**Kick-off: large-format filament 3D printer**

Small workshops, schools and prop makers keep printing big objects in pieces and gluing them together. They want a bench machine that prints them whole, at a price a small firm can approve without a meeting. Cost matters a great deal: this sits at the cheap end of its class. We plan 1,000 a year.

What it must do:

- Print anywhere in a 500 mm cube, with a finished part of up to 5 kg.
- Move at 70 mm/s in plan and 10 mm/s in height.
- Take standard 1.75 mm filament. The print bed must reach 100 °C, and the heater in the print head may run at 300 °C.
- Run from 230 V through a standard IEC C14 inlet, drawing no more than 660 W.
- Print for several days at a stretch, indoors, at 15 to 30 °C, in ordinary workshop dust.

What it must fit:

- At rest, with the head down, it may stand on no more than 950 mm of bench depth and 900 mm of width, hanging leads included but not the mains cord. It may be 850 mm high.
- In use, nothing may sweep over more than 1,200 mm of bench depth.
- Two people must be able to lift it: 30 kg at most.

What we can make:

We are a light metalworking shop with an assembly bench. There is money for at most six small moulding tools. The assemblers work with hand keys and spanners. We have no fitters to scrape or align slides, and nothing can be machined after assembly.

Please come back with a layout, the reasons for it, and an honest list of what still has to be tested.

---

**What has to move, and where**

The speeds are modest, so acceleration sets the forces. At 1 m/s² an axis reaches 70 mm/s in 0.07²/2 = 2.5 mm, which is enough.

I weigh three layouts. A bed that sinks under a head moving both ways needs a box around it: twelve edges of at least 600 mm, over 7 m of bar. A still bed under a travelling portal saves bench depth, but pushes a tall frame by its feet and needs a guide and a drive on each side. A bed that slides through a fixed portal needs 4.6 m of main bar and one central belt. I take the third. Its price is bench depth: 522 mm of bed, 15 of peeling tab and 504 of stroke sweep 1,041 mm, which the brief allows.

The moving bed comes to about 6.7 kg. With a 5 kg part on it, 1 m/s² takes 12 N.

**A frame that is also the guideway**

A welded steel frame would need machining once it is joined up, which we can't do. Ground linear rails want flat seats and careful alignment. Slotted 6063 profile, sawn square, gives me structure, nut slots and running tracks in one section. Acetal V-wheels on ball bearings run in its slots, and eccentrics with 0.8 mm of throw take out the play with a spanner.

Base, uprights and top bar are 40 x 40. One M8 screw through each joint pulls on the next bar's tapped core. A single screw is a poor guard against fore-and-aft lean, so a thick angle bracket squares each upright's foot and a welded tube brace runs from its top to the front corner of the base.

The bed runs on two 40 x 20 rails, 700 long and 180 apart. At full stroke the outermost wheel axle is 9 mm from the rail's end, so I can't spread the wheels further without a longer machine. Twelve wheels therefore span only 152 mm under a 522 mm bed. That is this layout's main weakness.

**The beam and its two screws**

The head runs on a 20 x 20 beam held 640 mm apart. Its section has about 6,900 mm⁴, so a 0.7 kg head sags it 6.9 x 640³/(48 x 70,000 x 6,900) = 0.08 mm at most in bending. A touch probe on the head can measure that. The twist from a head that hangs some 50 mm in front of the beam has still to be worked out. A deeper beam would push the head's wheels apart and use up height.

One lifting screw would let the far end droop, so there are two, each with its own motor. Untied, one missed step would leave the beam crooked, so a belt behind the top bar links them. The shortest loop is 2 x 640 + 40 = 1,320 mm. I use a 1,330 endless belt and take up the difference with an idler.

**Force needed against force available**

I run the motors at 70% current, those of the lifting screws at 35%, and rate them at half of what they then hold.

- Bed: 0.38 N m on a 6.37 mm pitch radius holds 60 N. I allow 26 N, the belt's limit, against 12 N plus wheel friction.
- Head: 0.29 N m holds 45 N and is rated at 23 N. The 0.7 kg head needs about 1 N plus friction.
- Beam: 2 x 0.145 x 2π x 0.15/0.002 = 137 N on screws of 2 mm lead at 15% efficiency, rated at 68 N. Beam and head weigh about 21 N. Oval flange bearings at the top take the thrust.
- Filament: 0.145 N m on a wheel of 5.6 mm radius pushes with 26 N.

**Heat in the right places**

A remote feeder would make a lighter head, but would push filament through a long, springy tube. I put the feed motor on the head, with its toothed wheel close above the nozzle.

With a heater at 300 °C I want no plastic liner, so the heat break is bare stainless steel. Its neck is 3 mm outside, 2 mm inside and 2.5 mm long. For 250 K across it, it passes 16 x 3.9e-6 x 250/0.0025 = 6 W. Left at the thread's 7 mm it would pass 57 W, more than the 40 W cartridge gives. A finned sink and a fan carry the 6 W away.

The bed is a 4 mm 5052 plate with a 450 W silicone mat. At 100 °C its top loses roughly 0.27 m² x 85 K x 11 = 250 W. Foam covers the underside. A mains-voltage mat would need thinner wire, but puts 230 V on a lead that flexes all day. I stay at 24 V and accept 19 A through a separate switch and fuse. Prints stick to a coated spring-steel sheet, held by a magnetic mat and peeled off by its tab.

**Making a thousand a year**

Plates and sheet brackets are laser-cut, and bent where needed, so their outlines cost no tooling. Most of these brackets are 2 mm DC01, and the Z carriages' plates are 3 mm. The bed carriage is 4 mm 6061. Wheels, spacers and eccentrics are turned. The small head pieces in 6061 are milled.

Five pieces earn a mould: rear foot, levelling knob, two end caps and the fan duct. I buy motors, belts, pulleys, screws, couplings, bearings, fans, heaters, probe, supply, screen and inlet.

**Leads that must outlive long prints**

The bed's 8 mm lead rolls in a loop of 60 mm radius on a tray under the near rail. One round cable serves the head, arching from a post on the head to the top bar and down a brace. Fixed leads lie in the profile slots under soft covers. The X motor's leads hang beside the base with their slack on the bench, which is cheap but untidy.

**Putting it together**

Base first, then the console tray with its electronics. The bed carriage is rolled onto the rails and serves as their gauge: the far rail is tightened with the carriage run to each end. Then come the bed, the uprights with every nut already in their slots, and the finished beam lowered over them. Its carriages are screwed up from the front, where a key still reaches them in service. Screws, top bar, Z belt, braces and console hood follow.

**Check against the brief**

- 500 mm cube: met, with 2 mm over at each end of X and Y, and Z lifts the nozzle 502 mm above the bed. The bed's front stop is on the idler bracket that tensions its belt, so that bracket must sit at or ahead of mid-slot. In height only 2 mm are spare too, so the knobs must set the bed level with the nozzle's lowest position or at most 2 mm above it.
- 5 kg part: the drive carries it. Stiffness is to be tested. I estimate that the bed sinks 0.27 mm in the middle, or 0.57 at its edge with the load 150 off centre.
- 70 and 10 mm/s: force is sufficient if wheels and lead drag the bed by less than 26 - 12 = 14 N, which must be measured; print quality at speed is to be tested.
- 1.75 mm filament: met by feeder and 2 mm bore.
- Bed at 100 °C, heater at 300 °C: to be tested.
- 230 V and C14: met by supply and inlet. 660 W: to be tested. With everything on, a 500 W mat would bring the draw at 24 V to 600 W, so the supply would have to be at least 91% efficient, which leaves no margin. The bed's mat therefore has 450 W: even an 85% supply then draws 550/0.85 = 647 W, but warm-up takes longer. That is only 2% under the limit, and a mat more than 11 W too strong would break it. The mat's tolerance and the supply's efficiency must be settled, or the bed's power capped, and the draw must be measured with a mat at the top of its tolerance.
- Days of printing: missed, as the hot end can't be left alone for so long without a cut-out. Endurance, temperature and dust: to be tested. The wheels run in open slots.
- Standing size: met with the bed parked in mid-stroke, about 825 deep, 800 wide and 770 high against 950, 900 and 850. With the bed left at its rear stop, a 525 mm plate would make the depth about 952, just over the limit. The plate is therefore 3 mm shorter at its rear edge, which leaves 949. In tall prints the head's cable rises above the frame, so the space over it must stay free.
- Sweep: met, 1,041 mm of 1,200.
- 30 kg: my budget was 22.5 kg and the pieces add up to nearer 26. Still inside, to be weighed.
- Moulding tools: met, five of six. Hand assembly: met for the machine itself, with no machining afterwards, but wheel bearings and clinch nuts need a bench press first; I have to ask whether there is one.
- Price and 1,000 a year: not shown. Cost and working hours per machine have to be worked out.

Other trade-offs, still to be put to the buyer: no encoders, so a lost step spoils the print. No brake either: screw friction and motor detent must hold the beam without power, which needs a test. On screws of 8 mm lead the hot nozzle could sink onto a hand, so they have 2 mm; 10 mm/s then takes 5 turns a second. At a quarter of the lead and about half the efficiency, a driven beam would press on that hand twice as hard, so the Z motors get only half of the other motors' 70% current. That still leaves 137 N plus 21 N of weight, or more if the screws beat 15%, so hands need a guard. The hot end has no thermal cut-out and relies on firmware, so I wouldn't leave it alone for days. The heater block needs a cut-out with its own sensor, which switches the cartridge off without the firmware; its trip point has to be worked out. The mains switch, on the console's side, is the only stop; one at the front isn't in the model yet. There is no spool holder, so the filament needs a stand of its own. Leads of one kind fit each other's sockets, so they must be marked. The largest sheets don't fit our tumbler, so their edges need brushing by hand.

**Open points**

- Before release: the hot end's cut-out, which the model that follows doesn't have. Its trip point, the place of its sensor in the heater block and the switch in the cartridge's circuit have to be worked out. So do the hand guard, the front stop, the mains draw and the cost.

design.py (build123d, millimetres) builds the pieces and their assembly, and ends with product, the parts list, where each made piece names the folder of its shop programs. Its other words: bodies: what moves as one, the first standing still; joins: how the copies of a body hold; joints: a tree, each at 0 in the pose drawn; stops: copies that meet at the end of a range; couples: gears, screws, belts and cables; followers: pushed along until they touch; springs: their two ends; cables: drawn only; order: each copy with the way it comes from, and how far; show: about six seconds of the product at work; carries: the load of its use; yearly: how many are made in a year; spec: the ratings, loads, sizes and flows of such a product; drives: what moves each axis; tools: tool points with their payload; unit: two parts of one bought reducer or screw. Part 1 of 4:

FILE: design.py
"""Large-format filament printer: the bed runs along x, the head along y on a beam, and the beam climbs the portal. The console is the front (+x)."""

import math
from collections import defaultdict
from functools import cache

from build123d import *


X, Y, Z = Vector(1, 0, 0), Vector(0, 1, 0), Vector(0, 0, 1)
SIDES = (-1, 1)
LOW = (Align.CENTER, Align.CENTER, Align.MIN)
HIGH = (Align.CENTER, Align.CENTER, Align.MAX)

# Holes and sheet
PITCH = {2: 0.4, 3: 0.5, 4: 0.7, 5: 0.8, 7: 1, 8: 1.25}
CLEAR = {2: 2.2, 3: 3.4, 4: 4.5, 5: 5.5, 8: 9}
CLINCH_HOLE = {3: 4.2, 4: 5.4}  # self-clinching nuts and standoffs
THIN, SHEET, PLATE = 1, 2, 3  # console, brackets, carriage plates; each bends at a radius of its thickness
EDGE_BREAK = 0.4  # round both faces of the bed's plate and carriage

# V-slot profile, slot 6
BAR, CELL, CORNER_R = 40, 20, 1.5
SLOT_MOUTH, SLOT_NECK, SLOT_ROOM, SLOT_FLOOR = 8.8, 6.2, 10.6, 5.6
SLOT_LIP, SLOT_SIDE, SLOT_DEEP = 1.6, 3.6, 6.1
BAR_WALL, BAR_WEB, BAR_BOSS, BAR_CORE, CELL_CORE = 1.6, 1.6, 15, 6.8, 4.2
BAR_TAP, BAR_BORE, BAR_SINK, RAIL_BORE, RAIL_SINK = 21, 14, 13, 9.5, 6.5

# Frame
BASE_L, BASE_W, BASE_TOP = 700, 680, 90
BASE_Z, BASE_UNDER = BASE_TOP - BAR / 2, BASE_TOP - BAR
REAR_X, FRONT_X, SIDE_Y = BAR / 2, BASE_L - BAR / 2, BASE_W / 2 - BAR / 2
SIDE_L = BASE_L - 2 * BAR
PORTAL_X, UPRIGHT_L = 272, 640
PORTAL_REAR, PORTAL_FRONT = PORTAL_X - BAR / 2, PORTAL_X + BAR / 2
TOP_Z = BASE_TOP + UPRIGHT_L + BAR / 2
TOP = TOP_Z + BAR / 2
KNEE_L, KNEE_H, KNEE_T, KNEE_W, KNEE_UP, KNEE_OUT = 42, 65, 11, 34, (30, 53), 31
FOOT_L, FOOT_WALL, FOOT_WELLS, WELL_D, PAD_D, PAD_H, PAD_IN = 66, 2.5, (REAR_X, 49), 11, 16, 4, 11
CAP_T, PEG_L, PEG_GRIP, DRAFT = 3, 6, 0.5, 1
BRIDGE_T = 3  # a thick washer under a clip or a ring terminal, which bridges a slot's mouth
SIDE_COVER, RAIL_COVER = (310, 530), (130, 510)  # where strips close the slots that leads lie in

# Braces
TUBE_W, TUBE_H, TUBE_WALL, TUBE_R = 40, 20, 2, 1
BRACE_X, BRACE_LEAN = 458, 19.5  # the outer corner of the mitre, and the strut's lean from upright
BRACE_MITRE = (90 - BRACE_LEAN) / 2
ARM_L = BRACE_X - PORTAL_FRONT - PLATE
STRUT_L = (TOP - BASE_TOP - PLATE) / math.cos(math.radians(BRACE_LEAN))
LUG_HOLES, SHOE_HOLES = ((0, -28), (32, 0)), (32, 48)

# Console
CONSOLE_REAR, CONSOLE_FRONT, CONSOLE_NOSE, SKIRT_Z, CHEEK_Z = 635, 800, 36, 26, 28
CONSOLE_BROW = CONSOLE_FRONT - (BASE_TOP - CONSOLE_NOSE)  # the slope falls at 45 degrees
TRAY_L, TRAY_W = CONSOLE_FRONT - THIN - CONSOLE_REAR, BASE_W - 2 * THIN
TRAY_FLOOR, TRAY_MID, LEDGE_X = PAD_H + THIN, 27, 668
HOOD_SCREW = (730, 38)
POSTS_Y, POST_AF, POST_STUD, POST_NECK, POST_TAP, POST_SET = (-250, -45, 268), 13, 5.2, (3.8, 1.4), 10, 4
POST_L = BASE_UNDER - TRAY_FLOOR
SCREEN_Y, SCREEN_SIZE, SCREEN_WINDOW, WINDOW_R, SCREEN_HOLES = 255, (58, 100), (52, 76), 1.5, (50, 92)
DISPLAY, GASKET_SIZE, GASKET_R, GASKET_T, SCREEN_PLUG = (55, 84, 5), (62, 86), 2, 3, 36  # the glass squeezes its gasket by a third
SUPPLY_AT, SUPPLY_SIZE, SUPPLY_HOLES, TERMINAL_Z, TERMINAL_PITCH = (722, 89), (127, 250, 41), (50, 150), 24, 9.5
MODULE_AT, MODULE_SIZE, MODULE_HOLES, MODULE_H = (745, -70), (60, 50), (52, 42), 14
BOARD_AT, BOARD_SIZE, BOARD_HOLES, BOARD_T, BOARD_STANDOFF = (747, -180), (100, 140), (90, 130), 1.6, 8
BOARD_Z, BOARD_R, BOARD_MID = PAD_H + BOARD_STANDOFF, 2, -9
USB_Y, CARD_Y = -42, 38  # on the main board's front edge
INLET_X, INLET_CUT, INLET_HOLES, INLET_FLANGE, INLET_DEEP, INLET_TAB = 672, (47.5, 27.5), 59, 3, 24, 8  # C14 inlet with switch
INLET_TABS = {"live": (-15.5, 7), "neutral": (-15.5, -7), "earth": (-11.5, 0), "live in": (10, 7), "neutral in": (10, -7), "live out": (18, 7), "neutral out": (18, -7)}
EARTH_STUDS, HOOD_EARTH, FRAME_EARTH_Y, RING_T, RING_L, SPRING_WASHER_T = ((735, 283), (765, 300)), (312, 76), 270, 0.8, 17, 0.9
CORNER_TAB, CORNER_GAP, CORNER_SCREW = (17, 36), 0.2, TRAY_W / 2 - 11  # tabs that tie the side walls to the rear wall
GROMMET_HOLE, GROMMET_BORE, TRUNK_Y, BUNDLES_Y = 25, 19, -285, (-228, -125)  # every lead passes with its plug on
BUNDLE_D, BUNDLE_CLIP = 7, 21  # three leads are gripped so far beside their grommet
RELIEF_Y, RELIEF_HOLE, RELIEF_FLATS = -70, 14, 12.6  # strain relief bushing of the bed's lead
BED_SPLIT = Vector(688, RELIEF_Y, TRAY_MID)  # where the sheath of the bed's lead ends
VENTS_AT, VENT_COUNT, VENT_PITCH, VENT_SIZE, CASE_FANS_Y = (40, 17), 28, 9, (3.5, 12), (-180, 282)  # air comes in at the front and leaves at the rear

# Motors (NEMA 17), GT2 belts, wheels
MOTOR_S, MOTOR_HOLES, MOTOR_PILOT, MOTOR_CAP, MOTOR_SOCKET, MOTOR_L, Y_MOTOR_L = 42.3, 31, 22, 9, 6, 40, 48
SHAFT_D, SHAFT_L, SHAFT_FLAT = 5, 24, 2
PULLEY_TEETH, BELT_PITCH, BELT_W, BELT_T, TOOTH_D, TOOTH_IN = 20, 2, 6, 0.63, 1.15, 0.2
PULLEY_R, PULLEY_HALF, PULLEY_HUB, PULLEY_OUT = 6.11, 4.5, 7, 12  # PULLEY_OUT: from the motor's face to the belt's middle
PULLEY_D, PULLEY_SET, IDLER_RACE = 16, 8, 8
IDLER_SPACER = PULLEY_OUT - SHEET - PULLEY_HALF
WHEEL_D, WHEEL_W, WHEEL_TIP, WHEEL_BORE, WHEEL_RIB = 24, 10.2, 5.2, 15.92, 14
PRELOAD = 0.04  # how far the eccentrics press each tyre into its slot
WHEEL_HALF, WHEEL_OFF = 5.5, WHEEL_D / 2 - (SLOT_MOUTH - WHEEL_TIP) / 2 - PRELOAD  # half of two bearings and their shim; from the profile's face to the axle
SPACER_D, AXLE_HOLE, SPACER_L, LONG_SPACER_L = 9, 5.2, 8, 20.5
ECCENTRIC_AF, ECCENTRIC_BOSS, ECCENTRIC_HOLE, ECCENTRIC_IN, ECCENTRIC_BORE, THROW = 10, 7.8, 8, 2.5, 5.1, 0.8
SWITCH_HOLES, SWITCH_T, SWITCH_PRESSED, SWITCH_TIP, SWITCH_PIVOT, SWITCH_SWING = 6.5, 5.8, 6.1, 5.1, (5.8, 5.6), 11
SWITCH_SET = 1.2  # the slots in which a switch is set to trip 0.3 before the stop
TRAVEL, OVERRUN = 500, 2

# Y axis and bed
RAIL_Y, RAIL_Z = 90, BASE_TOP + CELL / 2
BED_X, BED_S, BED_TRIM, BED_TOP, BED_T = 363, 525, 3, 145, 4  # the trim, at the plate's rear edge, keeps the depth under 950 with the bed at its rear stop
PRINT_S, PRINT_T, PRINT_TAB, MAT_T, HEATER_S, HEATER_T, FOAM_T = 515, 0.5, (20, 60), 1, 500, 1.5, 3
HEATER_R, FOAM_HOLE, FOAM_WINDOW = 6, 18, (30, 40, 4)
BED_Z = BED_TOP - PRINT_T - MAT_T - BED_T
CARRIAGE_Z, CARRIAGE_T, WAIST, EAR_R = RAIL_Z + WHEEL_HALF + SPACER_L, 4, 48, 15
Y_WHEEL_PITCH, LEVEL_PITCH = {-1: 54, 1: 76}, 290  # inside and outside the rails; on screws this far apart the plate's rim balances its middle
CARRIAGE_TOP = CARRIAGE_Z + CARRIAGE_T
Y_BELT_Z, Y_MOTOR_X, Y_IDLER_X = CARRIAGE_TOP - PULLEY_R, 21, 688
Y_BELT = [(Y_MOTOR_X, 0, PULLEY_R), (Y_IDLER_X, 0, PULLEY_R)]
Y_REACH = TRAVEL / 2 + OVERRUN
Y_REAR_STOP, Y_FRONT_STOP = BED_X - Y_REACH - WAIST, BED_X + Y_REACH + WAIST
Y_SWITCH = (Y_REAR_STOP - SWITCH_PRESSED, CARRIAGE_Z + CARRIAGE_T / 2 + SWITCH_TIP)
Y_FOOT_HOLES, CLAMP_HOLES, BED_LEAD, LEAD_BOSS, BED_CLIP = (-6, -24), (20, 14), (-14, -180), 9, (6, -151)
LOOP_R, LOOP_X, LOOP_CLIP_X = 60, 236, 380  # the bed's lead rolls in a loop of 7.5 diameters' radius
TROUGH_X, TROUGH_SIDE, TROUGH_H, TROUGH_POSTS = (70, 520), 8, 13, (345, 480)  # the tray that the loop lies in
KNOB_D, KNOB_H, KNOB_WALL, KNOB_LOBES, KNOB_POCKET, KNOB_BOSS = 40, 9.5, 2, 12, 4.5, 10
BED_SPRING = (8, 1.4, BED_Z - 3.2 - CARRIAGE_TOP)  # outside, wire, fitted length under the M4 nut

# Z axis
BEAM_Z, BEAM_L = 205, 680
Z_PLATE_IN = WHEEL_HALF + LONG_SPACER_L  # from the upright's middle to each plate
Z_PLATE_W, Z_PLATE_H, Z_WHEEL_Z, Z_WHEEL_Y, BEAM_SCREWS = 76, 60, 22, BAR / 2 + WHEEL_OFF, 24
BEAM_HOLE = 6  # leaves each carriage 0.5 either way, to seat its fixed wheels on the upright
BEAM_X = PORTAL_X + Z_PLATE_IN + PLATE + CELL / 2
BEAM_FRONT = BEAM_X + CELL / 2
SCREW_X, SCREW_D, SCREW_L, LEAD, Z_MOTOR_Z = 221, 8, 590, 2, 131
COUPLING_D, COUPLING_L, COUPLING_IN, COUPLING_SET, HOUSING_FOOT, INSERT_SET = 19, 25, 12, (4, 21), 4, 10.5
SCREW_OFF = PORTAL_REAR - SCREW_X
TAB_Z, TAB_W, NUT_FLANGE, NUT_HOLES = 20.5, 25, 3.5, 16
Z_MOTOR_LEG, HOLDER_Z, HOLDER_W, HOLDER_LEG, HOLDER_HOLES = (12, 26), 715, 34, (-32, -54), 37
SYNC_Z, TENSIONER_Y, TENSIONER_W, TENSIONER_HOLES, IDLER_GAP = 732.5, -252, 54, 32, 36
TENSIONER_X, TENSIONER_SLOT, BACK_IDLER_X = 202.5, (196, 217), 212  # the slot suits belts of 1321 to 1337; slid in, the idler leaves it slack enough to pass a flange
Z_IDLERS = {"Z idler": (TENSIONER_X, TENSIONER_Y - IDLER_GAP / 2), "Z back idler": (BACK_IDLER_X, TENSIONER_Y + IDLER_GAP / 2)}
Z_BELT = [(SCREW_X, -SIDE_Y, PULLEY_R), (SCREW_X, SIDE_Y, PULLEY_R), (*Z_IDLERS["Z back idler"], -PULLEY_R - BELT_T), (*Z_IDLERS["Z idler"], PULLEY_R)]
Z_DOWN = BEAM_Z - Z_PLATE_H / 2 - BASE_TOP - KNEE_H  # the nozzle is then level with the bed, which its knobs raise to suit
Z_UP = HOLDER_Z - SHEET - (BEAM_Z + TAB_Z + NUT_FLANGE + 1.65)  # until the heads of the nut's screws meet the holder

# X axis
HEAD_Y, X_MOTOR_Y, X_IDLER_Y = -TRAVEL / 2, -385, 364
HEAD_PLATE_X, HEAD_PLATE_W, X_WHEEL_Y, X_WHEEL_Z = BEAM_X + WHEEL_HALF + SPACER_L, 66, 22, CELL / 2 + WHEEL_OFF
X_LIFT = -1  # pulley and idler from the beam's middle, which leaves room in the lower slot for the anchor's jaw
X_BELT = [(X_MOTOR_Y, X_LIFT, PULLEY_R), (X_IDLER_Y, X_LIFT, PULLEY_R)]
X_STOP = TRAVEL / 2 + OVERRUN + HEAD_PLATE_W / 2
X_SCREWS = (X_STOP + 8.5 / 2, SIDE_Y)  # the head of the inner one stops the carriage
X_SWITCH, X_WING, X_TIE = (-X_STOP - SWITCH_PRESSED, 16.5), 23, (-335, 16)
ANCHOR_Y, ANCHOR_L, ANCHOR_H, ANCHOR_BLADE, ANCHOR_HOLES = 28, 30, 16, 5.5, (8, -16)  # beside the lower wheel
ANCHOR_JAW, ANCHOR_ARM, ANCHOR_GAP, ANCHOR_SLIT, JAW_TEETH = -4.5, -11, 4, 0.7, 6  # the tops of jaw and arm, and the post between the belt's ends
ANCHOR_SLIT_Z = X_LIFT - PULLEY_R - BELT_T / 2

# Head, from the nozzle's tip
NOZZLE_DROP = 40
NOZZLE = Vector(BED_X, HEAD_Y, BEAM_Z - NOZZLE_DROP)
HEAD_REAR, HEAD_FRONT, HEAD_NEAR, HEAD_CHEEK, SHELF_Z = HEAD_PLATE_X + PLATE - BED_X, 34, -43, 7, 28.5
HEAD_LEG, LEG_HOLES = 31, ((48, -3), (10, 16))  # half the width of the bracket's leg, and its two pairs of screws
FEED_MODULE, FEED_TEETH, FEED_L, FEED_SET = 0.4, 26, 11, 8.5
FEED_R = FEED_MODULE * (FEED_TEETH + 2) / 2
FEED_X, FEED_Z = FEED_R + 0.8, 50  # the filament of 1.75 runs between feed wheel and pinch bearing
COOL_L, COOL_W, COOL_H, COOL_SCREWS, COOL_FOOT, COOL_SET = 42, 18, 10, (12, 10), (-6, 7.5), -4
SPRING_AT, SPRING_SEAT, LEVER_SEAT, GUIDE_D, GUIDE_L, GUIDE_PRESS = (17, 1.4), 1.5, 2.5, 4, 30, 0.02  # a dowel pin guides the spring and stops the lever
SINK_H, SINK_D, SINK_BASE, FIN_T, FINS = 40, 13, 3, 1.2, (3.6, 8.1, 12.6, 18.4)
LEVER_T, LEVER_BACK, LEVER_HALF, LEVER_L, LEVER_STEP, PIVOT_D, PINCH_D = 10, 6.4, 5, 40, 2.5, 5, 10
PIVOT = Vector(FEED_X - MOTOR_HOLES / 2, LEVER_BACK, FEED_Z + MOTOR_HOLES / 2)
LEVER_LEG, LEVER_PLAY, LEVER_WAY, LEVER_MOUTH = -8.5, 0.05, 3.5, 5.5
BUSH_D, BUSH_BORE, BUSH_FLANGE_D, BUSH_FLANGE = PIVOT_D - LEVER_PLAY, 3.2, 8, COOL_W / 2 - LEVER_BACK - LEVER_PLAY
BUSH_L = BUSH_FLANGE + LEVER_T + 2 * LEVER_PLAY
PINCH_X = FEED_X - FEED_R - PINCH_D / 2
GUIDE_EDGE = Vector(SPRING_AT[0] + 0.38 * GUIDE_D - PIVOT.X, PIVOT.Z - SHELF_Z - GUIDE_L)
LEVER_SWING = math.degrees(math.acos((LEVER_HALF - LEVER_SEAT) / GUIDE_EDGE.length) - math.atan2(GUIDE_EDGE.X, GUIDE_EDGE.Y))  # until its seat meets the pin; the pinch then gapes 2.55
FEED_SPRING = (7, 0.9, PIVOT.Z - LEVER_HALF + LEVER_SEAT - SHELF_Z - COOL_H + SPRING_SEAT)
HOT_THREAD, HOT_BORE, ORIFICE, NOZZLE_AF, NOZZLE_HEX, NOZZLE_NECK, NOZZLE_LAND, NOZZLE_L = 7, 2, 0.4, 9, (2, 6), (5.6, 1.5), 1, 12.5  # MK10 nozzle, M7 x 1
BLOCK_Z, BLOCK_H, BLOCK_L, BLOCK_Y, BLOCK_SET, HEATER_Y, SENSOR_Y = 6.5, 12, 20, (-15, 11), 4, -9, 7
CARTRIDGE_D, SENSOR_D = 6, 3
BREAK_L, BREAK_NECK, BREAK_NECK_D, BREAK_PLAY, BREAK_MOUTH, FUNNEL_ANGLE = 29.5, (6, 8.5), 3, 0.02, 5, 60
FUNNEL_L = (BREAK_MOUTH - HOT_BORE) / 2 / math.tan(math.radians(FUNNEL_ANGLE / 2))
COLLAR_D, COLLAR_TOP, BREAK_FLAT, BREAK_FLAT_W = 9, 9.5, 3, 4  # the collar sets the nozzle's height, and the flat the block's way
COOL_DROP, BREAK_SET = SHELF_Z - NOZZLE_L - COLLAR_TOP, SHELF_Z + COOL_SET - NOZZLE_L
FAN_S, FAN_T, FAN_HOLES = 40, 10, 32
BLOWER_Y, BLOWER_HOLES, DUCT_Y, DUCT_W, DUCT_WALL, DUCT_EARS, DUCT_EAR = 50, 35, 18, 24, 1.5, 32, 7
DUCT_AIM, DUCT_LIP, DUCT_MOUTH, DUCT_TURN = 14, 15, 8.5, 6.5  # the floor's slope toward the nozzle's tip, its end, the mouth's top and the bend's radius
SHUT_OFF = 4  # the lean of the duct's inlet, where the halves of its mould shut on each other
PROBE_AT, PROBE_D, PROBE_HOLES, PROBE_SPACER, PROBE_FLANGE = (-21.5, -24), 11.5, 18, 12, 2.3
HUB_SIZE, HUB_HOLES, HUB_Z, HUB_SPACER = (62, 28), (54, 6), 41, 3  # the head's board, above the beam's middle

# Sockets of the two boards, each from its board's middle
SOCKETS = {"X motor": (-44, -48), "Z near": (-44, -22), "Z far": (-44, 4), "Y motor": (-44, 30), "X switch": (-44, -36), "Y switch": (-44, 43), "Case fan": (-44, 17),
           "Head": (-12, -63.5), "Power": (-26, 64), "Bed gate": (-9, 64), "Bed sensor": (2, 64), "Screen": (17, 64)}
HUB_SOCKETS = {"Trunk": (13, 6), "Fan": (-24, -8.5), "Probe": (-13.5, -8.5), "Heater": (-2.3, -8.5), "Sensor": (5.2, -8.5), "Blower": (12, -8.5), "Feed": (21.5, -8.5)}
PLUG = 7  # how high a lead's plug stands on its board
TRUNK_D, CLIP_LEG, CLIP_T, TOP_CLIPS_Y, ARM_TIE, STRUT_TIES, TRUNK_COLLAR = 8, 8, 1.2, (30, -170), 129, (230, 560), (15, 14)
CLIP_OFF = TRUNK_D / 2 + CLIP_LEG
HEAD_CLIP, HEAD_POST = (HUB_SOCKETS["Trunk"][0] + CLIP_OFF, 77), 30  # beside the filament's way
CLIP_Z, TIE_OFF = TRUNK_D / 2 + CLIP_T, (TUBE_W + TRUNK_D) / 2


# ---------------------------------------------------------------- Sketches and features that many pieces share


def outline(*corners):
    """A face through corners (x, y) or (x, y, radius)."""
    points, ends = [Vector(*c[:2]) for c in corners], []
    for k, (c, p) in enumerate(zip(corners, points)):
        a, b = (points[k - 1] - p).normalized(), (points[(k + 1) % len(points)] - p).normalized()
        r, half = c[2] if len(c) > 2 else 0, math.radians(a.get_angle(b)) / 2
        ends.append((p + a * r / math.tan(half), p + (a + b).normalized() * (r / math.sin(half) - r), p + b * r / math.tan(half)) if r else (p, None, p))
    edges = [Edge.make_three_point_arc(*e) for e in ends if e[1] is not None]
    edges += [Edge.make_line(ends[k - 1][2], e[0]) for k, e in enumerate(ends) if (e[0] - ends[k - 1][2]).length > 1e-6]
    face = Face(Wire(edges))
    return face if face.normal_at().Z > 0 else -face


def symmetric(*half):
    """The corners of an outline that is symmetric about its second axis, from those on one side."""
    return [*half, *((-c[0], *c[1:]) for c in reversed(half))]


def bend(corner, a, b, length, t):
    """The bend between two legs of sheet that leave the middle of their outer corner toward a and b."""
    corner, a, b = Vector(corner), a.normalized(), b.normalized()
    half, along = math.radians(a.get_angle(b)) / 2, a.cross(b).normalized()
    centre = corner + (a + b).normalized() * (2 * t / math.sin(half)) - along * length / 2
    rays = [(corner - along * length / 2 + way * (2 * t / math.tan(half)) - centre).normalized() for way in (a, Vector(), b)]
    inner, outer = ([centre + ray * r for ray in rays] for r in (t, 2 * t))
    rim = [Edge.make_three_point_arc(*inner), Edge.make_line(inner[2], outer[2]), Edge.make_three_point_arc(*outer[::-1]), Edge.make_line(outer[0], inner[0])]
    return Solid.extrude(Face(Wire(rim)), along * length)


def grid(across, along, centre=(0, 0)):
    """The corners of a rectangle of holes."""
    return [(centre[0] + i * across / 2, centre[1] + j * along / 2) for i in SIDES for j in SIDES]


MOTOR_SCREWS = grid(MOTOR_HOLES, MOTOR_HOLES)
BOARD_SCREWS = [*grid(*BOARD_HOLES), *((s * BOARD_HOLES[0] / 2, BOARD_MID) for s in SIDES)]
STANDOFFS = [*((BOARD_AT[0] + x, BOARD_AT[1] + y) for x, y in BOARD_SCREWS), *grid(*MODULE_HOLES, MODULE_AT)]
HUB_SCREWS, ANCHOR_SCREWS, LEG_SCREWS = ([(s * across / 2, up) for across, up in pairs for s in SIDES] for pairs in ([HUB_HOLES], [ANCHOR_HOLES], LEG_HOLES))
BEAM_HOLES = [s * SIDE_Y + k * BEAM_SCREWS / 2 for s in SIDES for k in SIDES]
INLET_SCREWS = [(INLET_X + s * INLET_HOLES / 2, TRAY_MID) for s in SIDES]
BUNDLE_SCREWS = [(y + s * BUNDLE_CLIP, TRAY_MID - BUNDLE_D / 2 - CLIP_LEG) for s, y in zip(SIDES, BUNDLES_Y)]


def holes(d, *places):
    """Round holes in the sketch at hand."""
    with Locations(*places):
        Circle(d / 2, mode=Mode.SUBTRACT)


def slots(length, d, *places, rotation=0):
    """Slots in the sketch at hand, length between their centres."""
    with Locations(*places):
        SlotCenterToCenter(length, d, rotation, mode=Mode.SUBTRACT)


def at(point, up=Z, ahead=None):
    """A place with its z along up and its x along ahead."""
    return Location(Plane(point, x_dir=ahead, z_dir=up))


def bore(d, depth, point, out):
    """A flat-bottomed hole in the part at hand, from a point on a face that looks toward out."""
    with Locations(at(point, out)):
        Cylinder(d / 2, depth, align=HIGH, mode=Mode.SUBTRACT)


def tapped(d, depth, point, out):
    """A blind thread, with the drill's three further pitches and its point."""
    core, drilled = d - PITCH[d], depth + 3 * PITCH[d]
    bore(d, depth, point, out)
    bore(core, drilled, point, out)
    with Locations(at(Vector(point) - out * drilled, -out)):
        Cone(core / 2, 0, 0.3 * core, align=LOW, mode=Mode.SUBTRACT)


def break_rim(plate):
    """Chamfers the outline of the flat plate at hand, on both faces."""
    chamfer([edge for face in plate.faces().filter_by(Plane.XY) for edge in face.outer_wire().edges()], EDGE_BREAK)


def turned(*corners):
    """The half section of a round piece, (radius, z) at each corner."""
    return Plane.XZ * outline(*corners)


def sleeve(outer, inner, length, edge=0.3):
    return turned((inner / 2, 0), (outer / 2 - edge, 0), (outer / 2, edge), (outer / 2, length - edge), (outer / 2 - edge, length), (inner / 2, length))


def v_slot():
    """One slot, open toward +y, its mouth on y = 0."""
    return outline(*symmetric((SLOT_MOUTH / 2, 0), (SLOT_NECK / 2, (SLOT_NECK - SLOT_MOUTH) / 2), (SLOT_NECK / 2, -SLOT_LIP), (SLOT_ROOM / 2, -SLOT_LIP), (SLOT_ROOM / 2, -SLOT_SIDE), (SLOT_FLOOR / 2, -SLOT_DEEP)))


@cache
def bar_section():
    """40 x 40 with one slot a face. Its core is the tap drill of M8; diagonal webs lead a joint's clamping force from the core to the corners."""
    inner, side, floor, web = BAR / 2 - BAR_WALL, SLOT_ROOM / 2 + SLOT_LIP, BAR / 2 - SLOT_DEEP - BAR_WALL, BAR_WEB / math.sqrt(2)
    hollow = symmetric((side - 3.5, floor), (side, floor + 3.5), (side, inner), (inner - web, inner, 0.6), (BAR_BOSS / 2 - web, BAR_BOSS / 2, 1))
    with BuildSketch() as section:
        RectangleRounded(BAR, BAR, CORNER_R)
        with PolarLocations(0, 4):
            add(outline(*hollow), mode=Mode.SUBTRACT)
            add(v_slot().translate(Y * BAR / 2), mode=Mode.SUBTRACT)
        Circle(BAR_CORE / 2, mode=Mode.SUBTRACT)
    return section.sketch


@cache
def cell_section(cells):
    """20 x 20, or 40 x 20 with a hollow between its two cells; each core is the tap drill of M5."""
    middles = [(k - (cells - 1) / 2) * CELL for k in range(cells)]
    with BuildSketch() as section:
        RectangleRounded(cells * CELL, CELL, CORNER_R)
        with Locations(*(Location((x, s * CELL / 2), 90 - 90 * s) for x in middles for s in SIDES), *(Location((s * cells * CELL / 2, 0), -90 * s) for s in SIDES)):
            add(v_slot(), mode=Mode.SUBTRACT)
        holes(CELL_CORE, *((x, 0) for x in middles))
        if cells == 2:
            add(outline(*symmetric((2.8, -8.2), (2.8, -6), (SLOT_DEEP, -2.7), (SLOT_DEEP, 2.7), (2.8, 6), (2.8, 8.2))), mode=Mode.SUBTRACT)
    return section.sketch


# ---------------------------------------------------------------- Frame


def joint_hole(z):
    """For the M8 screw that draws the next bar's end against this one; its head bears on the core."""
    bore(CLEAR[8], BAR, (0, BAR / 2, z), Y)
    bore(BAR_BORE, BAR_SINK, (0, BAR / 2, z), Y)


@cache
def make_cross_bar():
    """Rear and front of the base, and the top of the portal."""
    with BuildPart() as bar:
        extrude(bar_section(), BASE_W / 2, both=True)
        for s in SIDES:
            joint_hole(s * SIDE_Y)
    return bar.part


@cache
def make_side_rail():
    with BuildPart() as rail:
        extrude(bar_section(), SIDE_L)
        joint_hole(PORTAL_X - BAR)
        bore(8, BAR_TAP, (0, 0, 0), -Z)
        bore(8, BAR_TAP, (0, 0, SIDE_L), Z)
    return rail.part


@cache
def make_upright():
    with BuildPart() as upright:
        extrude(bar_section(), UPRIGHT_L)
        bore(8, BAR_TAP, (0, 0, 0), -Z)
        bore(8, BAR_TAP, (0, 0, UPRIGHT_L), Z)
    return upright.part


@cache
def make_y_rail():
    with BuildPart() as rail:
        extrude(cell_section(2), BASE_L / 2, both=True)
        for x, z in grid(CELL, FRONT_X - REAR_X):
            bore(CLEAR[5], CELL, (x, CELL / 2, z), Y)
            bore(RAIL_BORE, RAIL_SINK, (x, CELL / 2, z), Y)
    return rail.part


@cache
def make_beam():
    """The Z carriages are screwed to it from the front, where a key reaches them on the machine."""
    with BuildPart() as beam:
        extrude(cell_section(1), BEAM_L / 2, both=True)
        for z in BEAM_HOLES:
            bore(BEAM_HOLE, CELL, (CELL / 2, 0, z), X)
            bore(RAIL_BORE, RAIL_SINK, (CELL / 2, 0, z), X)
    return beam.part


def knee_section():
    return outline((0, 0, 1), (KNEE_L, 0, 1), (KNEE_L, KNEE_T, 3), (KNEE_T, KNEE_T, 12), (KNEE_T, KNEE_H, 1), (0, KNEE_H, 1))


@cache
def make_stiffening_bracket():
    """Holds an upright square to its side rail; its top is the beam's lower stop."""
    with BuildPart() as knee:
        extrude(knee_section(), KNEE_W / 2, both=True)
        for y in KNEE_UP:
            bore(CLEAR[5], KNEE_T, (0, y, 0), -X)
        bore(CLEAR[5], KNEE_T, (KNEE_OUT, 0, 0), -Y)
    return knee.part


def tube_section():
    with BuildSketch() as section:
        RectangleRounded(TUBE_H, TUBE_W, TUBE_R)
        Rectangle(TUBE_H - 2 * TUBE_WALL, TUBE_W - 2 * TUBE_WALL, mode=Mode.SUBTRACT)
    return section.sketch


def mitre(z, angle, keep):
    """Cuts the tube at hand through its outer edge at z."""
    split(bisect_by=Plane((TUBE_H / 2, 0, z), z_dir=Z.rotate(Axis.Y, -angle)), keep=keep)


@cache
def make_brace_arm():
    with BuildPart() as arm:
        extrude(tube_section(), ARM_L + TUBE_H)
        mitre(ARM_L, BRACE_MITRE, Keep.BOTTOM)
    return arm.part


@cache
def make_brace_strut():
    with BuildPart() as strut:
        extrude(tube_section().translate(-Z * TUBE_H), STRUT_L + 2 * TUBE_H)
        mitre(0, -BRACE_MITRE, Keep.TOP)
        mitre(STRUT_L, BRACE_LEAN, Keep.BOTTOM)
    return strut.part


@cache
def make_brace_lug():
    """Closes the arm; one screw goes into the upright and one into the top bar."""
    with BuildPart() as lug:
        with BuildSketch():
            add(outline((-BAR / 2, BAR / 2, 1), (-BAR / 2, -37, 4), (BAR / 2, -37, 4), (BAR / 2, -10, 3), (42, -10, 4), (42, BAR / 2, 4)))
            holes(CLEAR[5], *LUG_HOLES)
        extrude(amount=PLATE / 2, both=True)
    return lug.part


@cache
def make_brace_shoe():
    with BuildPart() as shoe:
        with BuildSketch():
            add(outline(*symmetric((BAR / 2, -BAR / 2, 1), (BAR / 2, SHOE_HOLES[1] + 10, 4))))
            holes(CLEAR[5], *((0, y) for y in SHOE_HOLES))
            holes(4, (7, 0))  # vents the welded tube
        extrude(amount=PLATE / 2, both=True)
    return shoe.part


@cache
def make_rear_foot():
    """A cup that is open toward the frame, on z = 0, with a well for each screw."""
    height = BASE_UNDER - PAD_H
    with BuildPart() as foot:
        with BuildSketch():
            with Locations((FOOT_L / 2, 0)):
                RectangleRounded(FOOT_L, BAR, 4)
        extrude(amount=-height, taper=DRAFT)
        with BuildSketch():
            with Locations((FOOT_L / 2, 0)):
                RectangleRounded(FOOT_L - 2 * FOOT_WALL, BAR - 2 * FOOT_WALL, 4 - FOOT_WALL)
        extrude(amount=FOOT_WALL - height, taper=DRAFT, mode=Mode.SUBTRACT)
        flare = (height - PLATE) * math.tan(math.radians(DRAFT))
        with Locations(*((x, 0, -height) for x in FOOT_WELLS)):
            Cone(WELL_D / 2 + FOOT_WALL + flare, WELL_D / 2 + FOOT_WALL, height, align=LOW)
            Cone(WELL_D / 2 + flare, WELL_D / 2, height - PLATE, align=LOW, mode=Mode.SUBTRACT)
            Cylinder(CLEAR[5] / 2, height, align=LOW, mode=Mode.SUBTRACT)
        fillet(foot.edges().filter_by_position(Axis.Z, FOOT_WALL - height - 0.1, FOOT_WALL - height + 0.1), 0.6)
        fillet(foot.edges().filter_by_position(Axis.Z, -PLATE - 0.1, 0.1 - PLATE).filter_by(lambda e: e.radius > CLEAR[5] / 2 + 1), 0.6)
    return foot.part


def end_cap(height, core, pegs):
    """A soft lid for a profile's end; its hollow pegs are squeezed in the cores."""
    with BuildPart() as cap:
        with BuildSketch():
            RectangleRounded(BAR, height, CORNER_R)
        extrude(amount=CAP_T, taper=2 * DRAFT)
        chamfer(cap.edges().group_by(Axis.Z)[-1], 0.6)
        with Locations(*pegs):
            Cone((core + PEG_GRIP) / 2, (core + PEG_GRIP) / 2 + 0.06, PEG_L, align=HIGH)
        chamfer(cap.edges().group_by(Axis.Z)[0], 0.6)
        with Locations(*pegs):
            Cone(core / 2 - 1.1, core / 2 - 1.2, PEG_L, align=HIGH, mode=Mode.SUBTRACT)
    return cap.part


@cache
def make_bar_cap():
    return end_cap(BAR, BAR_CORE, [(0, 0)])


@cache
def make_rail_cap():
    return end_cap(CELL, CELL_CORE, [(s * CELL / 2, 0) for s in SIDES])


# ---------------------------------------------------------------- Console (both sheets are drawn in the product's own frame)

SLOPE = Plane(((CONSOLE_BROW + CONSOLE_FRONT) / 2, 0, (BASE_TOP + CONSOLE_NOSE) / 2), x_dir=X - Z, z_dir=X + Z)


def two_flats(d, across):
    with BuildSketch() as hole:
        Circle(d / 2)
        Rectangle(d, across, mode=Mode.INTERSECT)
    return hole.sketch


@cache
def make_console_tray():
    rear, front, side, back = CONSOLE_REAR, CONSOLE_REAR + TRAY_L, TRAY_W / 2, 2 * THIN
    ledge, lip = SIDE_Y - BAR / 2 - 1, CONSOLE_NOSE - 2
    tab, (tab_l, tab_h) = rear - CORNER_GAP - THIN, CORNER_TAB
    tab_low, tab_top = TRAY_MID - tab_h / 2, TRAY_MID + tab_h / 2
    with BuildPart() as tray:
        with BuildSketch(Plane.XY.offset(PAD_H)):  # floor
            with Locations((rear + TRAY_L / 2, 0)):
                Rectangle(TRAY_L - 2 * back, TRAY_W - 2 * back)
            slots(POST_SET, CLEAR[5], *((FRONT_X, y) for y in POSTS_Y), rotation=90)
            holes(CLEAR[4], *grid(*SUPPLY_HOLES, SUPPLY_AT))
            holes(CLINCH_HOLE[3], *STANDOFFS)
            holes(4, *EARTH_STUDS)
        extrude(amount=THIN)
        with BuildSketch(Plane.YZ.offset(rear)):  # rear wall, with the leads' entries and the fans' grilles
            add(outline(*symmetric((side - back, PAD_H + back), (side - back, BASE_UNDER - back))))
            holes(GROMMET_HOLE, *((y, TRAY_MID) for y in (TRUNK_Y, *BUNDLES_Y)))
            add(two_flats(RELIEF_HOLE, RELIEF_FLATS).translate((RELIEF_Y, TRAY_MID)), mode=Mode.SUBTRACT)
            holes(CLINCH_HOLE[4], *BUNDLE_SCREWS)
            holes(CLINCH_HOLE[3], *((s * CORNER_SCREW, TRAY_MID) for s in SIDES))
            for y in CASE_FANS_Y:
                holes(CLEAR[3], *grid(FAN_HOLES, FAN_HOLES, (y, TRAY_MID)))
                for k in range(-3, 4):
                    slots(2 * math.sqrt(16.5**2 - (5 * k) ** 2) - 3, VENT_SIZE[0], (y + 5 * k, TRAY_MID), rotation=90)
        extrude(amount=THIN)
        with BuildSketch(Plane.XY.offset(BASE_UNDER - THIN)):  # ledge, which closes the top as far as the cross bar
            add(outline((rear + back, -ledge), (LEDGE_X, -ledge, 2), (LEDGE_X, ledge, 2), (rear + back, ledge)))
        extrude(amount=THIN)
        with BuildSketch(Plane.YZ.offset(front - THIN)):  # front wall, with the vents and the USB and card openings
            add(outline(*symmetric((side - back, PAD_H + back), (side - back, lip, 2))))
            with Locations((BOARD_AT[1] + USB_Y, BOARD_Z + BOARD_T + 5.5)):
                RectangleRounded(13.5, 12.5, 0.5, mode=Mode.SUBTRACT)
            with Locations((BOARD_AT[1] + CARD_Y, BOARD_Z + BOARD_T + 1.2)):
                RectangleRounded(16, 4, 1, mode=Mode.SUBTRACT)
            slots(VENT_SIZE[1], VENT_SIZE[0], *((VENTS_AT[0] + (k - (VENT_COUNT - 1) / 2) * VENT_PITCH, VENTS_AT[1]) for k in range(VENT_COUNT)), rotation=90)
        extrude(amount=THIN)
        for s in SIDES:  # side walls, on which the frame rests
            with BuildSketch(Plane.XZ.offset(THIN / 2 - s * (side - THIN / 2))):
                add(outline((rear + back, PAD_H + back), (front - back, PAD_H + back), (front - back, lip, 2), (front - back - BASE_UNDER + lip, BASE_UNDER, 2),
                            (rear + back, BASE_UNDER, 1), (rear + back, tab_top), (tab + back, tab_top), (tab + back, tab_low), (rear + back, tab_low)))
                holes(CLINCH_HOLE[3], HOOD_SCREW)
                if s > 0:
                    with Locations((INLET_X, TRAY_MID)):
                        RectangleRounded(*INLET_CUT, 1, mode=Mode.SUBTRACT)
                    holes(CLINCH_HOLE[3], *INLET_SCREWS)
            extrude(amount=-THIN)
            with BuildSketch(Plane.YZ.offset(tab)):  # a tab behind the rear wall
                add(outline((s * (side - back), tab_low), (s * (side - back), tab_top), (s * (side - tab_l), tab_top, 2), (s * (side - tab_l), tab_low, 2)))
                holes(CLEAR[3], (s * CORNER_SCREW, TRAY_MID))
            extrude(amount=THIN)
            add(bend((tab, s * side, TRAY_MID), X, -s * Y, tab_h, THIN))
            add(bend((rear + TRAY_L / 2, s * side, PAD_H), -s * Y, Z, TRAY_L - 2 * back, THIN))
        add(bend((rear, 0, PAD_H), X, Z, TRAY_W - 2 * back, THIN))
        add(bend((front, 0, PAD_H), -X, Z, TRAY_W - 2 * back, THIN))
        add(bend((rear, 0, BASE_UNDER), X, -Z, 2 * ledge, THIN))
    return tray.part


@cache
def make_console_hood():
    back, soft = 2 * THIN, 2 * THIN * math.tan(math.radians(22.5))  # what a square and a half-square bend take of each leg
    width, top = BASE_W - 2 * back, CONSOLE_BROW - soft - BASE_L - back
    with BuildPart() as hood:
        with BuildSketch(Plane.XY.offset(BASE_TOP)):
            with Locations((BASE_L + back + top / 2, 0)):
                Rectangle(top, width)
        extrude(amount=-THIN)
        with BuildSketch(SLOPE):
            Rectangle((CONSOLE_FRONT - CONSOLE_BROW) * math.sqrt(2) - 2 * soft, width)
            with Locations((0, SCREEN_Y)):
                RectangleRounded(*SCREEN_WINDOW, WINDOW_R, mode=Mode.SUBTRACT)
            holes(CLINCH_HOLE[3], *grid(*SCREEN_HOLES, (0, SCREEN_Y)))
        extrude(amount=-THIN)
        with BuildSketch(Plane.YZ.offset(CONSOLE_FRONT)):  # skirt over the tray's front wall
            add(outline(*symmetric((width / 2, SKIRT_Z, 2), (width / 2, CONSOLE_NOSE - soft))))
        extrude(amount=-THIN)
        with BuildSketch(Plane.YZ.offset(BASE_L)):  # flange against the cross bar, with a tab for the earth stud
            add(outline(*symmetric((width / 2, BASE_TOP - 12, 2), (width / 2, BASE_TOP - back))))
            with Locations(HOOD_EARTH):
                RectangleRounded(24, 18, 3)
            holes(4, HOOD_EARTH)
        extrude(amount=THIN)
        for s in SIDES:  # cheeks
            with BuildSketch(Plane.XZ.offset(THIN / 2 - s * (BASE_W - THIN) / 2)):
                add(outline((BASE_L + back, BASE_TOP - back), (BASE_L + back, CHEEK_Z, 2), (CONSOLE_FRONT, CHEEK_Z, 2), (CONSOLE_FRONT, CONSOLE_NOSE, 2), (CONSOLE_BROW + back, BASE_TOP - back)))
                holes(CLEAR[3], HOOD_SCREW)
                if s > 0:  # room for the inlet's ear
                    with Locations(INLET_SCREWS[1]):
                        RectangleRounded(12, INLET_CUT[1], 2, mode=Mode.SUBTRACT)
            extrude(amount=-THIN)
            add(bend((BASE_L + back + top / 2, s * BASE_W / 2, BASE_TOP), -s * Y, -Z, top, THIN))
        add(bend((BASE_L, 0, BASE_TOP), X, -Z, width, THIN))
        add(bend((CONSOLE_BROW, 0, BASE_TOP), -X, X - Z, width, THIN))
        add(bend((CONSOLE_FRONT, 0, CONSOLE_NOSE), Z - X, -Z, width, THIN))
    return hood.part


@cache
def make_screen_gasket():
    with BuildPart() as gasket:
        with BuildSketch():
            RectangleRounded(*GASKET_SIZE, GASKET_R)
            RectangleRounded(*SCREEN_WINDOW, WINDOW_R, mode=Mode.SUBTRACT)
        extrude(amount=GASKET_T)
    return gasket.part


@cache
def make_console_post():
    """Its stud goes into a hammer nut under a profile; a tray is screwed to its other end."""
    with BuildPart() as post:
        with BuildSketch():
            RegularPolygon(POST_AF / 2, 6, major_radius=False)
        extrude(amount=POST_L)
        neck, start, end = POST_NECK[0] / 2, POST_L + POST_NECK[1], POST_L + POST_STUD
        revolve(turned((0, POST_L), (neck, POST_L), (neck, start), (2.5, start), (2.5, end - 0.5), (2, end), (0, end)), Axis.Z)
        tapped(5, POST_TAP, (0, 0, 0), -Z)
    return post.part


def circuit_board(size, places):
    with BuildPart() as board:
        with BuildSketch():
            RectangleRounded(*size, BOARD_R)
            holes(3.2, *places)
        extrude(amount=BOARD_T)
    return board.part


@cache
def make_main_board():
    return circuit_board(BOARD_SIZE, BOARD_SCREWS)


@cache
def make_head_board():
    return circuit_board(HUB_SIZE, HUB_SCREWS)


# ---------------------------------------------------------------- Wheels and spacers


@cache
def make_v_wheel():
    """The tyre; a 625 bearing is pressed in from each side against the rib."""
    half = [(WHEEL_RIB / 2, 0.5), (WHEEL_BORE / 2, 0.5), (WHEEL_BORE / 2, WHEEL_W / 2 - 0.3), (WHEEL_BORE / 2 + 0.3, WHEEL_W / 2), ((WHEEL_D - WHEEL_W + WHEEL_TIP) / 2, WHEEL_W / 2), (WHEEL_D / 2, WHEEL_TIP / 2)]
    with BuildPart() as wheel:
        revolve(turned(*half, *((r, -z) for r, z in reversed(half))), Axis.Z)
    return wheel.part


def spacer(length):
    with BuildPart() as tube:
        revolve(sleeve(SPACER_D, AXLE_HOLE, length), Axis.Z)
    return tube.part


@cache
def make_wheel_spacer():
    return spacer(SPACER_L)


@cache
def make_long_spacer():
    return spacer(LONG_SPACER_L)


@cache
def make_tie_spacer():
    return spacer(2 * Z_PLATE_IN)


@cache
def make_idler_spacer():
    return spacer(IDLER_SPACER)


def eccentric(length):
    """Its boss turns in the plate, so that the bore carries the wheel into its slot."""
    with BuildPart() as nut:
        with BuildSketch():
            RegularPolygon(ECCENTRIC_AF / 2, 6, major_radius=False)
        extrude(amount=length)
        with Locations((0, 0, length)):
            Cylinder(ECCENTRIC_BOSS / 2, ECCENTRIC_IN, align=LOW)
        chamfer(nut.edges().group_by(Axis.Z)[-1], 0.3)
        bore(ECCENTRIC_BORE, length + ECCENTRIC_IN, (-THROW, 0, 0), -Z)
    return nut.part


@cache
def make_eccentric():
    return eccentric(SPACER_L)


@cache
def make_long_eccentric():
    return eccentric(LONG_SPACER_L)


# ---------------------------------------------------------------- Y axis and bed

Y_WHEELS = [(k * Y_WHEEL_PITCH[out], s * (RAIL_Y + out * Z_WHEEL_Y), out > 0) for s in SIDES for out in SIDES for k in (-1, 0, 1)]  # the outer rows are on eccentrics
LEVEL_SCREWS = grid(LEVEL_PITCH, LEVEL_PITCH)
LOOP_Y = BED_CLIP[1] - CLIP_OFF + LOOP_R
TROUGH_TOP, TROUGH_SCREWS, LOOP_CLIP = BASE_TOP - POST_L, [(x, -RAIL_Y - CELL / 2) for x in TROUGH_POSTS], (LOOP_CLIP_X, LOOP_Y + LOOP_R - CLIP_OFF)


@cache
def make_bed_carriage():
    """Its waist passes between the motor and the idler; the levelling screws stand on short, wide ears beside the outer wheels."""
    ear = LEVEL_PITCH / 2 + EAR_R
    quarter = [(WAIST, 49, 25), (ear, RAIL_Y + Z_WHEEL_Y, 20), (ear, ear, EAR_R)]
    with BuildPart() as carriage:
        with BuildSketch():
            add(outline(*symmetric(*((x, -y, r) for x, y, r in reversed(quarter)), *quarter)))
            holes(AXLE_HOLE, *((x, y) for x, y, outer in Y_WHEELS if not outer))
            holes(ECCENTRIC_HOLE, *((x + THROW, y) for x, y, outer in Y_WHEELS if outer))
            holes(CLEAR[4], *LEVEL_SCREWS, BED_CLIP)
            holes(3, *grid(*CLAMP_HOLES))
        extrude(amount=CARRIAGE_T)
        break_rim(carriage)
    return carriage.part


@cache
def make_belt_clamp():
    """Presses both ends of the Y belt onto the carriage."""
    with BuildPart() as clamp:
        with BuildSketch():
            RectangleRounded(CLAMP_HOLES[0] + 10, CLAMP_HOLES[1] + 10, 3)
            holes(CLEAR[3], *grid(*CLAMP_HOLES))
        extrude(amount=SHEET)
    return clamp.part


@cache
def make_bed_plate():
    with BuildPart() as plate:
        with BuildSketch():
            with Locations((BED_TRIM / 2, 0)):
                RectangleRounded(BED_S - BED_TRIM, BED_S, 4)
        extrude(amount=BED_T)
        break_rim(plate)
        with Locations(*((x, y, BED_T) for x, y in LEVEL_SCREWS)):
            CounterSinkHole(CLEAR[4] / 2, 4.5, counter_sink_angle=90)  # ISO 10642 M4
    return plate.part


@cache
def make_magnetic_mat():
    with BuildPart() as mat:
        with BuildSketch():
            RectangleRounded(PRINT_S, PRINT_S, 4)
        extrude(amount=MAT_T)
    return mat.part


@cache
def make_build_sheet():
    """It is peeled off its mat by the tab, which stands out over the plate's front edge."""
    half, (out, wide) = PRINT_S / 2, PRINT_TAB
    side = [(-half, half, 4), (half, half, 4), (half, wide / 2, 4), (half + out, wide / 2, 8)]
    with BuildPart() as sheet:
        extrude(outline(*side, *((x, -y, r) for x, y, r in reversed(side))), PRINT_T)
    return sheet.part


@cache
def make_bed_insulation():
    with BuildPart() as foam:
        with BuildSketch():
            RectangleRounded(HEATER_S, HEATER_S, HEATER_R)
            holes(FOAM_HOLE, *LEVEL_SCREWS)
            with Locations(BED_LEAD):
                RectangleRounded(*FOAM_WINDOW, mode=Mode.SUBTRACT)
        extrude(amount=FOAM_T)
    return foam.part


@cache
def make_levelling_knob():
    """A shell that is open below, with an M4 nut pressed into its hub."""
    rim = KNOB_H - 1.5
    with BuildPart() as knob:
        with BuildSketch():
            Circle(KNOB_D / 2)
            with PolarLocations(KNOB_D / 2 + 2.8, KNOB_LOBES, 180 / KNOB_LOBES):
                Circle(4, mode=Mode.SUBTRACT)
        extrude(amount=rim, taper=DRAFT)
        Cone(KNOB_D / 2 - 3.2, KNOB_D / 2 - 3.4, rim - KNOB_WALL, align=LOW, mode=Mode.SUBTRACT)
        Cone(5.8, 6, rim, align=LOW)
        fillet(knob.edges().filter_by_position(Axis.Z, rim - KNOB_WALL - 0.1, rim - KNOB_WALL + 0.1), KNOB_WALL / 2)
        with Locations((0, 0, rim)):
            Cone(KNOB_BOSS / 2, KNOB_BOSS / 2 - 0.2, KNOB_H - rim, align=LOW)
        fillet(knob.edges().filter_by_position(Axis.Z, rim - 0.1, rim + 0.1).sort_by_distance((0, 0, rim))[0], KNOB_WALL / 2)
        with BuildSketch():
            RegularPolygon(3.5, 6, major_radius=False)
        extrude(amount=KNOB_POCKET, taper=0.55, mode=Mode.SUBTRACT)
        Cone(CLEAR[4] / 2 - 0.1, CLEAR[4] / 2 + 0.1, KNOB_H, align=LOW, mode=Mode.SUBTRACT)
    return knob.part


def coil(outer, wire, length):
    with BuildPart() as spring:
        with BuildSketch():
            Circle(outer / 2)
            Circle(outer / 2 - wire, mode=Mode.SUBTRACT)
        extrude(amount=length)
    return spring.part


@cache
def make_bed_spring():
    return coil(*BED_SPRING)


@cache
def make_cable_tray():
    """Carries the loop of the bed's lead clear of the table; drawn in the product's own frame."""
    back, half, under = 2 * THIN, LOOP_R + TROUGH_SIDE, TROUGH_TOP - THIN
    (rear, front), length = TROUGH_X, TROUGH_X[1] - TROUGH_X[0]
    with BuildPart() as tray:
        with BuildSketch(Plane.XY.offset(under)):
            with Locations((rear + length / 2, LOOP_Y)):
                Rectangle(length, 2 * (half - back))
            slots(POST_SET, CLEAR[5], *TROUGH_SCREWS)
            holes(CLEAR[4], LOOP_CLIP)
        extrude(amount=THIN)
        for s in SIDES:
            with BuildSketch(Plane.XZ.offset(THIN / 2 - LOOP_Y - s * (half - THIN / 2))):
                add(outline((rear, under + back), (front, under + back), (front, under + TROUGH_H, 5), (rear, under + TROUGH_H, 5)))
            extrude(amount=-THIN)
            add(bend((rear + length / 2, LOOP_Y + s * half, under), -s * Y, Z, length, THIN))
    return tray.part


@cache
def make_y_motor_bracket():
    """From the motor's axis on its face, at the height of the cross bar's top. Its front edge is the bed's rear stop."""
    shaft, back, stop = Y_BELT_Z - BASE_TOP, 2 * SHEET, Y_REAR_STOP - Y_MOTOR_X
    with BuildPart() as bracket:
        with BuildSketch(Plane.XZ):
            add(outline((-9, back), (9, back), (9, back + 1.5, 0.9), (11, back + 1.5, 0.9), (11, 0.5, 1), (stop, 0.5, 2), (stop, shaft + 21, 3), (-21, shaft + 21, 3), (-21, 0.5, 2), (-11, 0.5, 1), (-11, back + 1.5, 0.9), (-9, back + 1.5, 0.9)))
            holes(MOTOR_PILOT + 0.3, (0, shaft))
            holes(CLEAR[3], *grid(MOTOR_HOLES, MOTOR_HOLES, (0, shaft)))
            slots(SWITCH_SET, CLEAR[2], *((Y_SWITCH[0] - Y_MOTOR_X, Y_SWITCH[1] - BASE_TOP + s * SWITCH_HOLES / 2) for s in SIDES))
        extrude(amount=SHEET)
        with BuildSketch():
            add(outline(*symmetric((9, Y_FOOT_HOLES[1] - PULLEY_OUT - 9, 3), (9, -back))))
            holes(CLEAR[5], *((REAR_X - Y_MOTOR_X, y - PULLEY_OUT) for y in Y_FOOT_HOLES))
        extrude(amount=SHEET)
        add(bend((0, 0, 0), -Y, Z, 18, SHEET))
    return bracket.part

@cache
def make_y_idler_bracket():
    """From under the idler's axle. Its slots tension the belt, and its ear is the bed's front stop."""
    axle, back, stop, screw = Y_BELT_Z - BASE_TOP, 2 * SHEET, Y_FRONT_STOP - Y_IDLER_X, FRONT_X - Y_IDLER_X
    with BuildPart() as bracket:
        with BuildSketch(Plane.XZ):
            add(outline((stop, back), (10, back), (10, axle + 9, 6), (stop, axle + 9, 2)))
            holes(AXLE_HOLE, (0, axle))
        extrude(amount=SHEET)
        with BuildSketch():
            end = Y_FOOT_HOLES[1] - PULLEY_OUT - 9
            add(outline((stop, -back), (stop, end, 3), (10, end, 3), (10, -back)))
            slots(6, CLEAR[5], *((screw, y - PULLEY_OUT) for y in Y_FOOT_HOLES))
        extrude(amount=SHEET)
        add(bend(((stop + 10) / 2, 0, 0), -Y, Z, 10 - stop, SHEET))
    return bracket.part


# ---------------------------------------------------------------- Z axis


def z_axle_holes():
    """The same on both edges, so that one plate serves both uprights."""
    holes(AXLE_HOLE, *grid(2 * Z_WHEEL_Y, 2 * Z_WHEEL_Z))
    holes(ECCENTRIC_HOLE, *((s * Z_WHEEL_Y, THROW) for s in SIDES))


@cache
def make_z_front_plate():
    with BuildPart() as plate:
        with BuildSketch(Plane.YZ):
            RectangleRounded(Z_PLATE_W, Z_PLATE_H, 6)
            z_axle_holes()
            holes(5, *((s * BEAM_SCREWS / 2, 0) for s in SIDES))
        extrude(amount=PLATE)
    return plate.part


@cache
def make_z_rear_plate():
    """Its tab carries the lead nut."""
    back, nut, root = 2 * PLATE, SCREW_X - PORTAL_X + Z_PLATE_IN, TAB_Z - 2 * PLATE
    with BuildPart() as plate:
        with BuildSketch(Plane.YZ):
            add(outline(*symmetric((Z_PLATE_W / 2, -Z_PLATE_H / 2, 6), (Z_PLATE_W / 2, Z_PLATE_H / 2, 6), (TAB_W / 2 + 7, Z_PLATE_H / 2, 6), (TAB_W / 2 + 7, root - 4, 3), (TAB_W / 2, root - 4, 3), (TAB_W / 2, root))))
            z_axle_holes()
        extrude(amount=-PLATE)
        with BuildSketch(Plane.XY.offset(TAB_Z)):
            add(outline((-back, -TAB_W / 2), (-back, TAB_W / 2), (nut - 12, TAB_W / 2, 6), (nut - 12, -TAB_W / 2, 6)))
            holes(10.4, (nut, 0))
            holes(3, *((nut, s * NUT_HOLES / 2) for s in SIDES))
        extrude(amount=-PLATE)
        add(bend((0, 0, TAB_Z), -X, -Z, TAB_W, PLATE))
    return plate.part


@cache
def make_z_motor_bracket():
    """From the motor's axis on its face."""
    back = 2 * SHEET
    with BuildPart() as bracket:
        with BuildSketch():
            add(outline((-21, -21, 3), (SCREW_OFF - back, -21), (SCREW_OFF - back, 21), (-21, 21, 3)))
            holes(MOTOR_PILOT + 0.3, (0, 0))
            holes(CLEAR[3], *MOTOR_SCREWS)
        extrude(amount=SHEET)
        with BuildSketch(Plane.YZ.offset(SCREW_OFF)):
            add(outline(*symmetric((21, back), (21, 14, 4), (9, Z_MOTOR_LEG[1] + 9, 4))))
            holes(CLEAR[5], *((0, z) for z in Z_MOTOR_LEG))
        extrude(amount=-SHEET)
        add(bend((SCREW_OFF, 0, 0), -X, Z, 42, SHEET))
    return bracket.part


@cache
def make_screw_holder():
    """Carries a lead screw's top bearing; from the screw's axis on its upper face."""
    back, half, tip, root = 2 * SHEET, HOLDER_W / 2 - 2 * SHEET, -25, 20
    with BuildPart() as holder:
        with BuildSketch():
            add(outline((tip, -half), (SCREW_OFF - back, -half), (SCREW_OFF - back, half), (tip, half)))
            holes(11, (0, 0))
            holes(CLEAR[4], *((s * HOLDER_HOLES / 2, 0) for s in SIDES))
        extrude(amount=-SHEET)
        with BuildSketch(Plane.YZ.offset(SCREW_OFF)):
            add(outline(*symmetric((half, HOLDER_LEG[1] - 11, 4), (half, -back))))
            holes(CLEAR[5], *((0, z) for z in HOLDER_LEG))
        extrude(amount=-SHEET)
        add(bend((SCREW_OFF, 0, 0), -X, -Z, 2 * half, SHEET))
        for s in SIDES:  # gussets
            with BuildSketch(Plane.XZ.offset(SHEET / 2 - s * (HOLDER_W - SHEET) / 2)):
                add(outline((tip, -back), (tip, -13, 2), (-5, -13, 10), (root, -23, 2), (root, -back)))
            extrude(amount=-SHEET)
            add(bend(((tip + root) / 2, s * HOLDER_W / 2, 0), -s * Y, -Z, root - tip, SHEET))
    return holder.part


@cache
def make_tensioner_bracket():
    """From the top bar's rear slot. One idler runs inside the belt and is drawn back along the slot in the arm; the other, on the belt's back, leads it in again."""
    back, under, half = 2 * SHEET, SYNC_Z - PULLEY_OUT - TOP_Z, TENSIONER_W / 2
    far, near, fixed = (x - PORTAL_REAR for x in (*TENSIONER_SLOT, BACK_IDLER_X))
    with BuildPart() as bracket:
        with BuildSketch(Plane.YZ):
            add(outline(*symmetric((half, under + back), (half, 10, 4))))
            holes(CLEAR[5], *((s * TENSIONER_HOLES / 2, 0) for s in SIDES))
        extrude(amount=-SHEET)
        with BuildSketch(Plane.XY.offset(under)):
            add(outline((-back, -half), (-back, half), (fixed - 8, half, 8), (fixed - 8, 0, 8), (far - 8, -IDLER_GAP / 4, 8), (far - 8, -half, 8)))
            slots(near - far, AXLE_HOLE, ((near + far) / 2, -IDLER_GAP / 2))
            holes(AXLE_HOLE, (fixed, IDLER_GAP / 2))
        extrude(amount=SHEET)
        add(bend((0, 0, under), -X, Z, TENSIONER_W, SHEET))
    return bracket.part


# ---------------------------------------------------------------- X axis


@cache
def make_x_motor_bracket():
    """From the motor's face, level with the beam's middle; a flange roofs the pulley."""
    back, inner = 2 * SHEET, -X_STOP - X_MOTOR_Y + 3
    roof = X_WING + back + 2
    with BuildPart() as bracket:
        with BuildSketch(Plane.YZ):
            add(outline((-21, X_LIFT - 21, 3), (21, X_LIFT - 21, 10), (40, -10, 10), (inner, -10, 2), (inner, X_WING, 2), (21, X_WING, 0.9), (21, roof - back), (-21, roof - back)))
            holes(MOTOR_PILOT + 0.3, (0, X_LIFT))
            holes(CLEAR[3], *grid(MOTOR_HOLES, MOTOR_HOLES, (0, X_LIFT)))
            holes(CLEAR[5], *((-y - X_MOTOR_Y, 0) for y in X_SCREWS))
            holes(CLEAR[5], *((y - X_MOTOR_Y, 0) for y in BEAM_HOLES[:2]))  # for the key of the Z carriage's screws
            slots(SWITCH_SET, CLEAR[2], *((X_SWITCH[0] - X_MOTOR_Y, X_SWITCH[1] + s * SWITCH_HOLES / 2) for s in SIDES))
            slots(3, CLEAR[2], (X_TIE[0] - X_MOTOR_Y, X_TIE[1] - CLEAR[2] / 2))  # for the tie on the switch's lead
        extrude(amount=-SHEET)
        with BuildSketch(Plane.XY.offset(roof)):
            add(outline((-back, -21), (-back, 21), (-SHAFT_L, 21, 3), (-SHAFT_L, -21, 3)))
        extrude(amount=-SHEET)
        add(bend((0, 0, roof), -X, -Z, 42, SHEET))
    return bracket.part
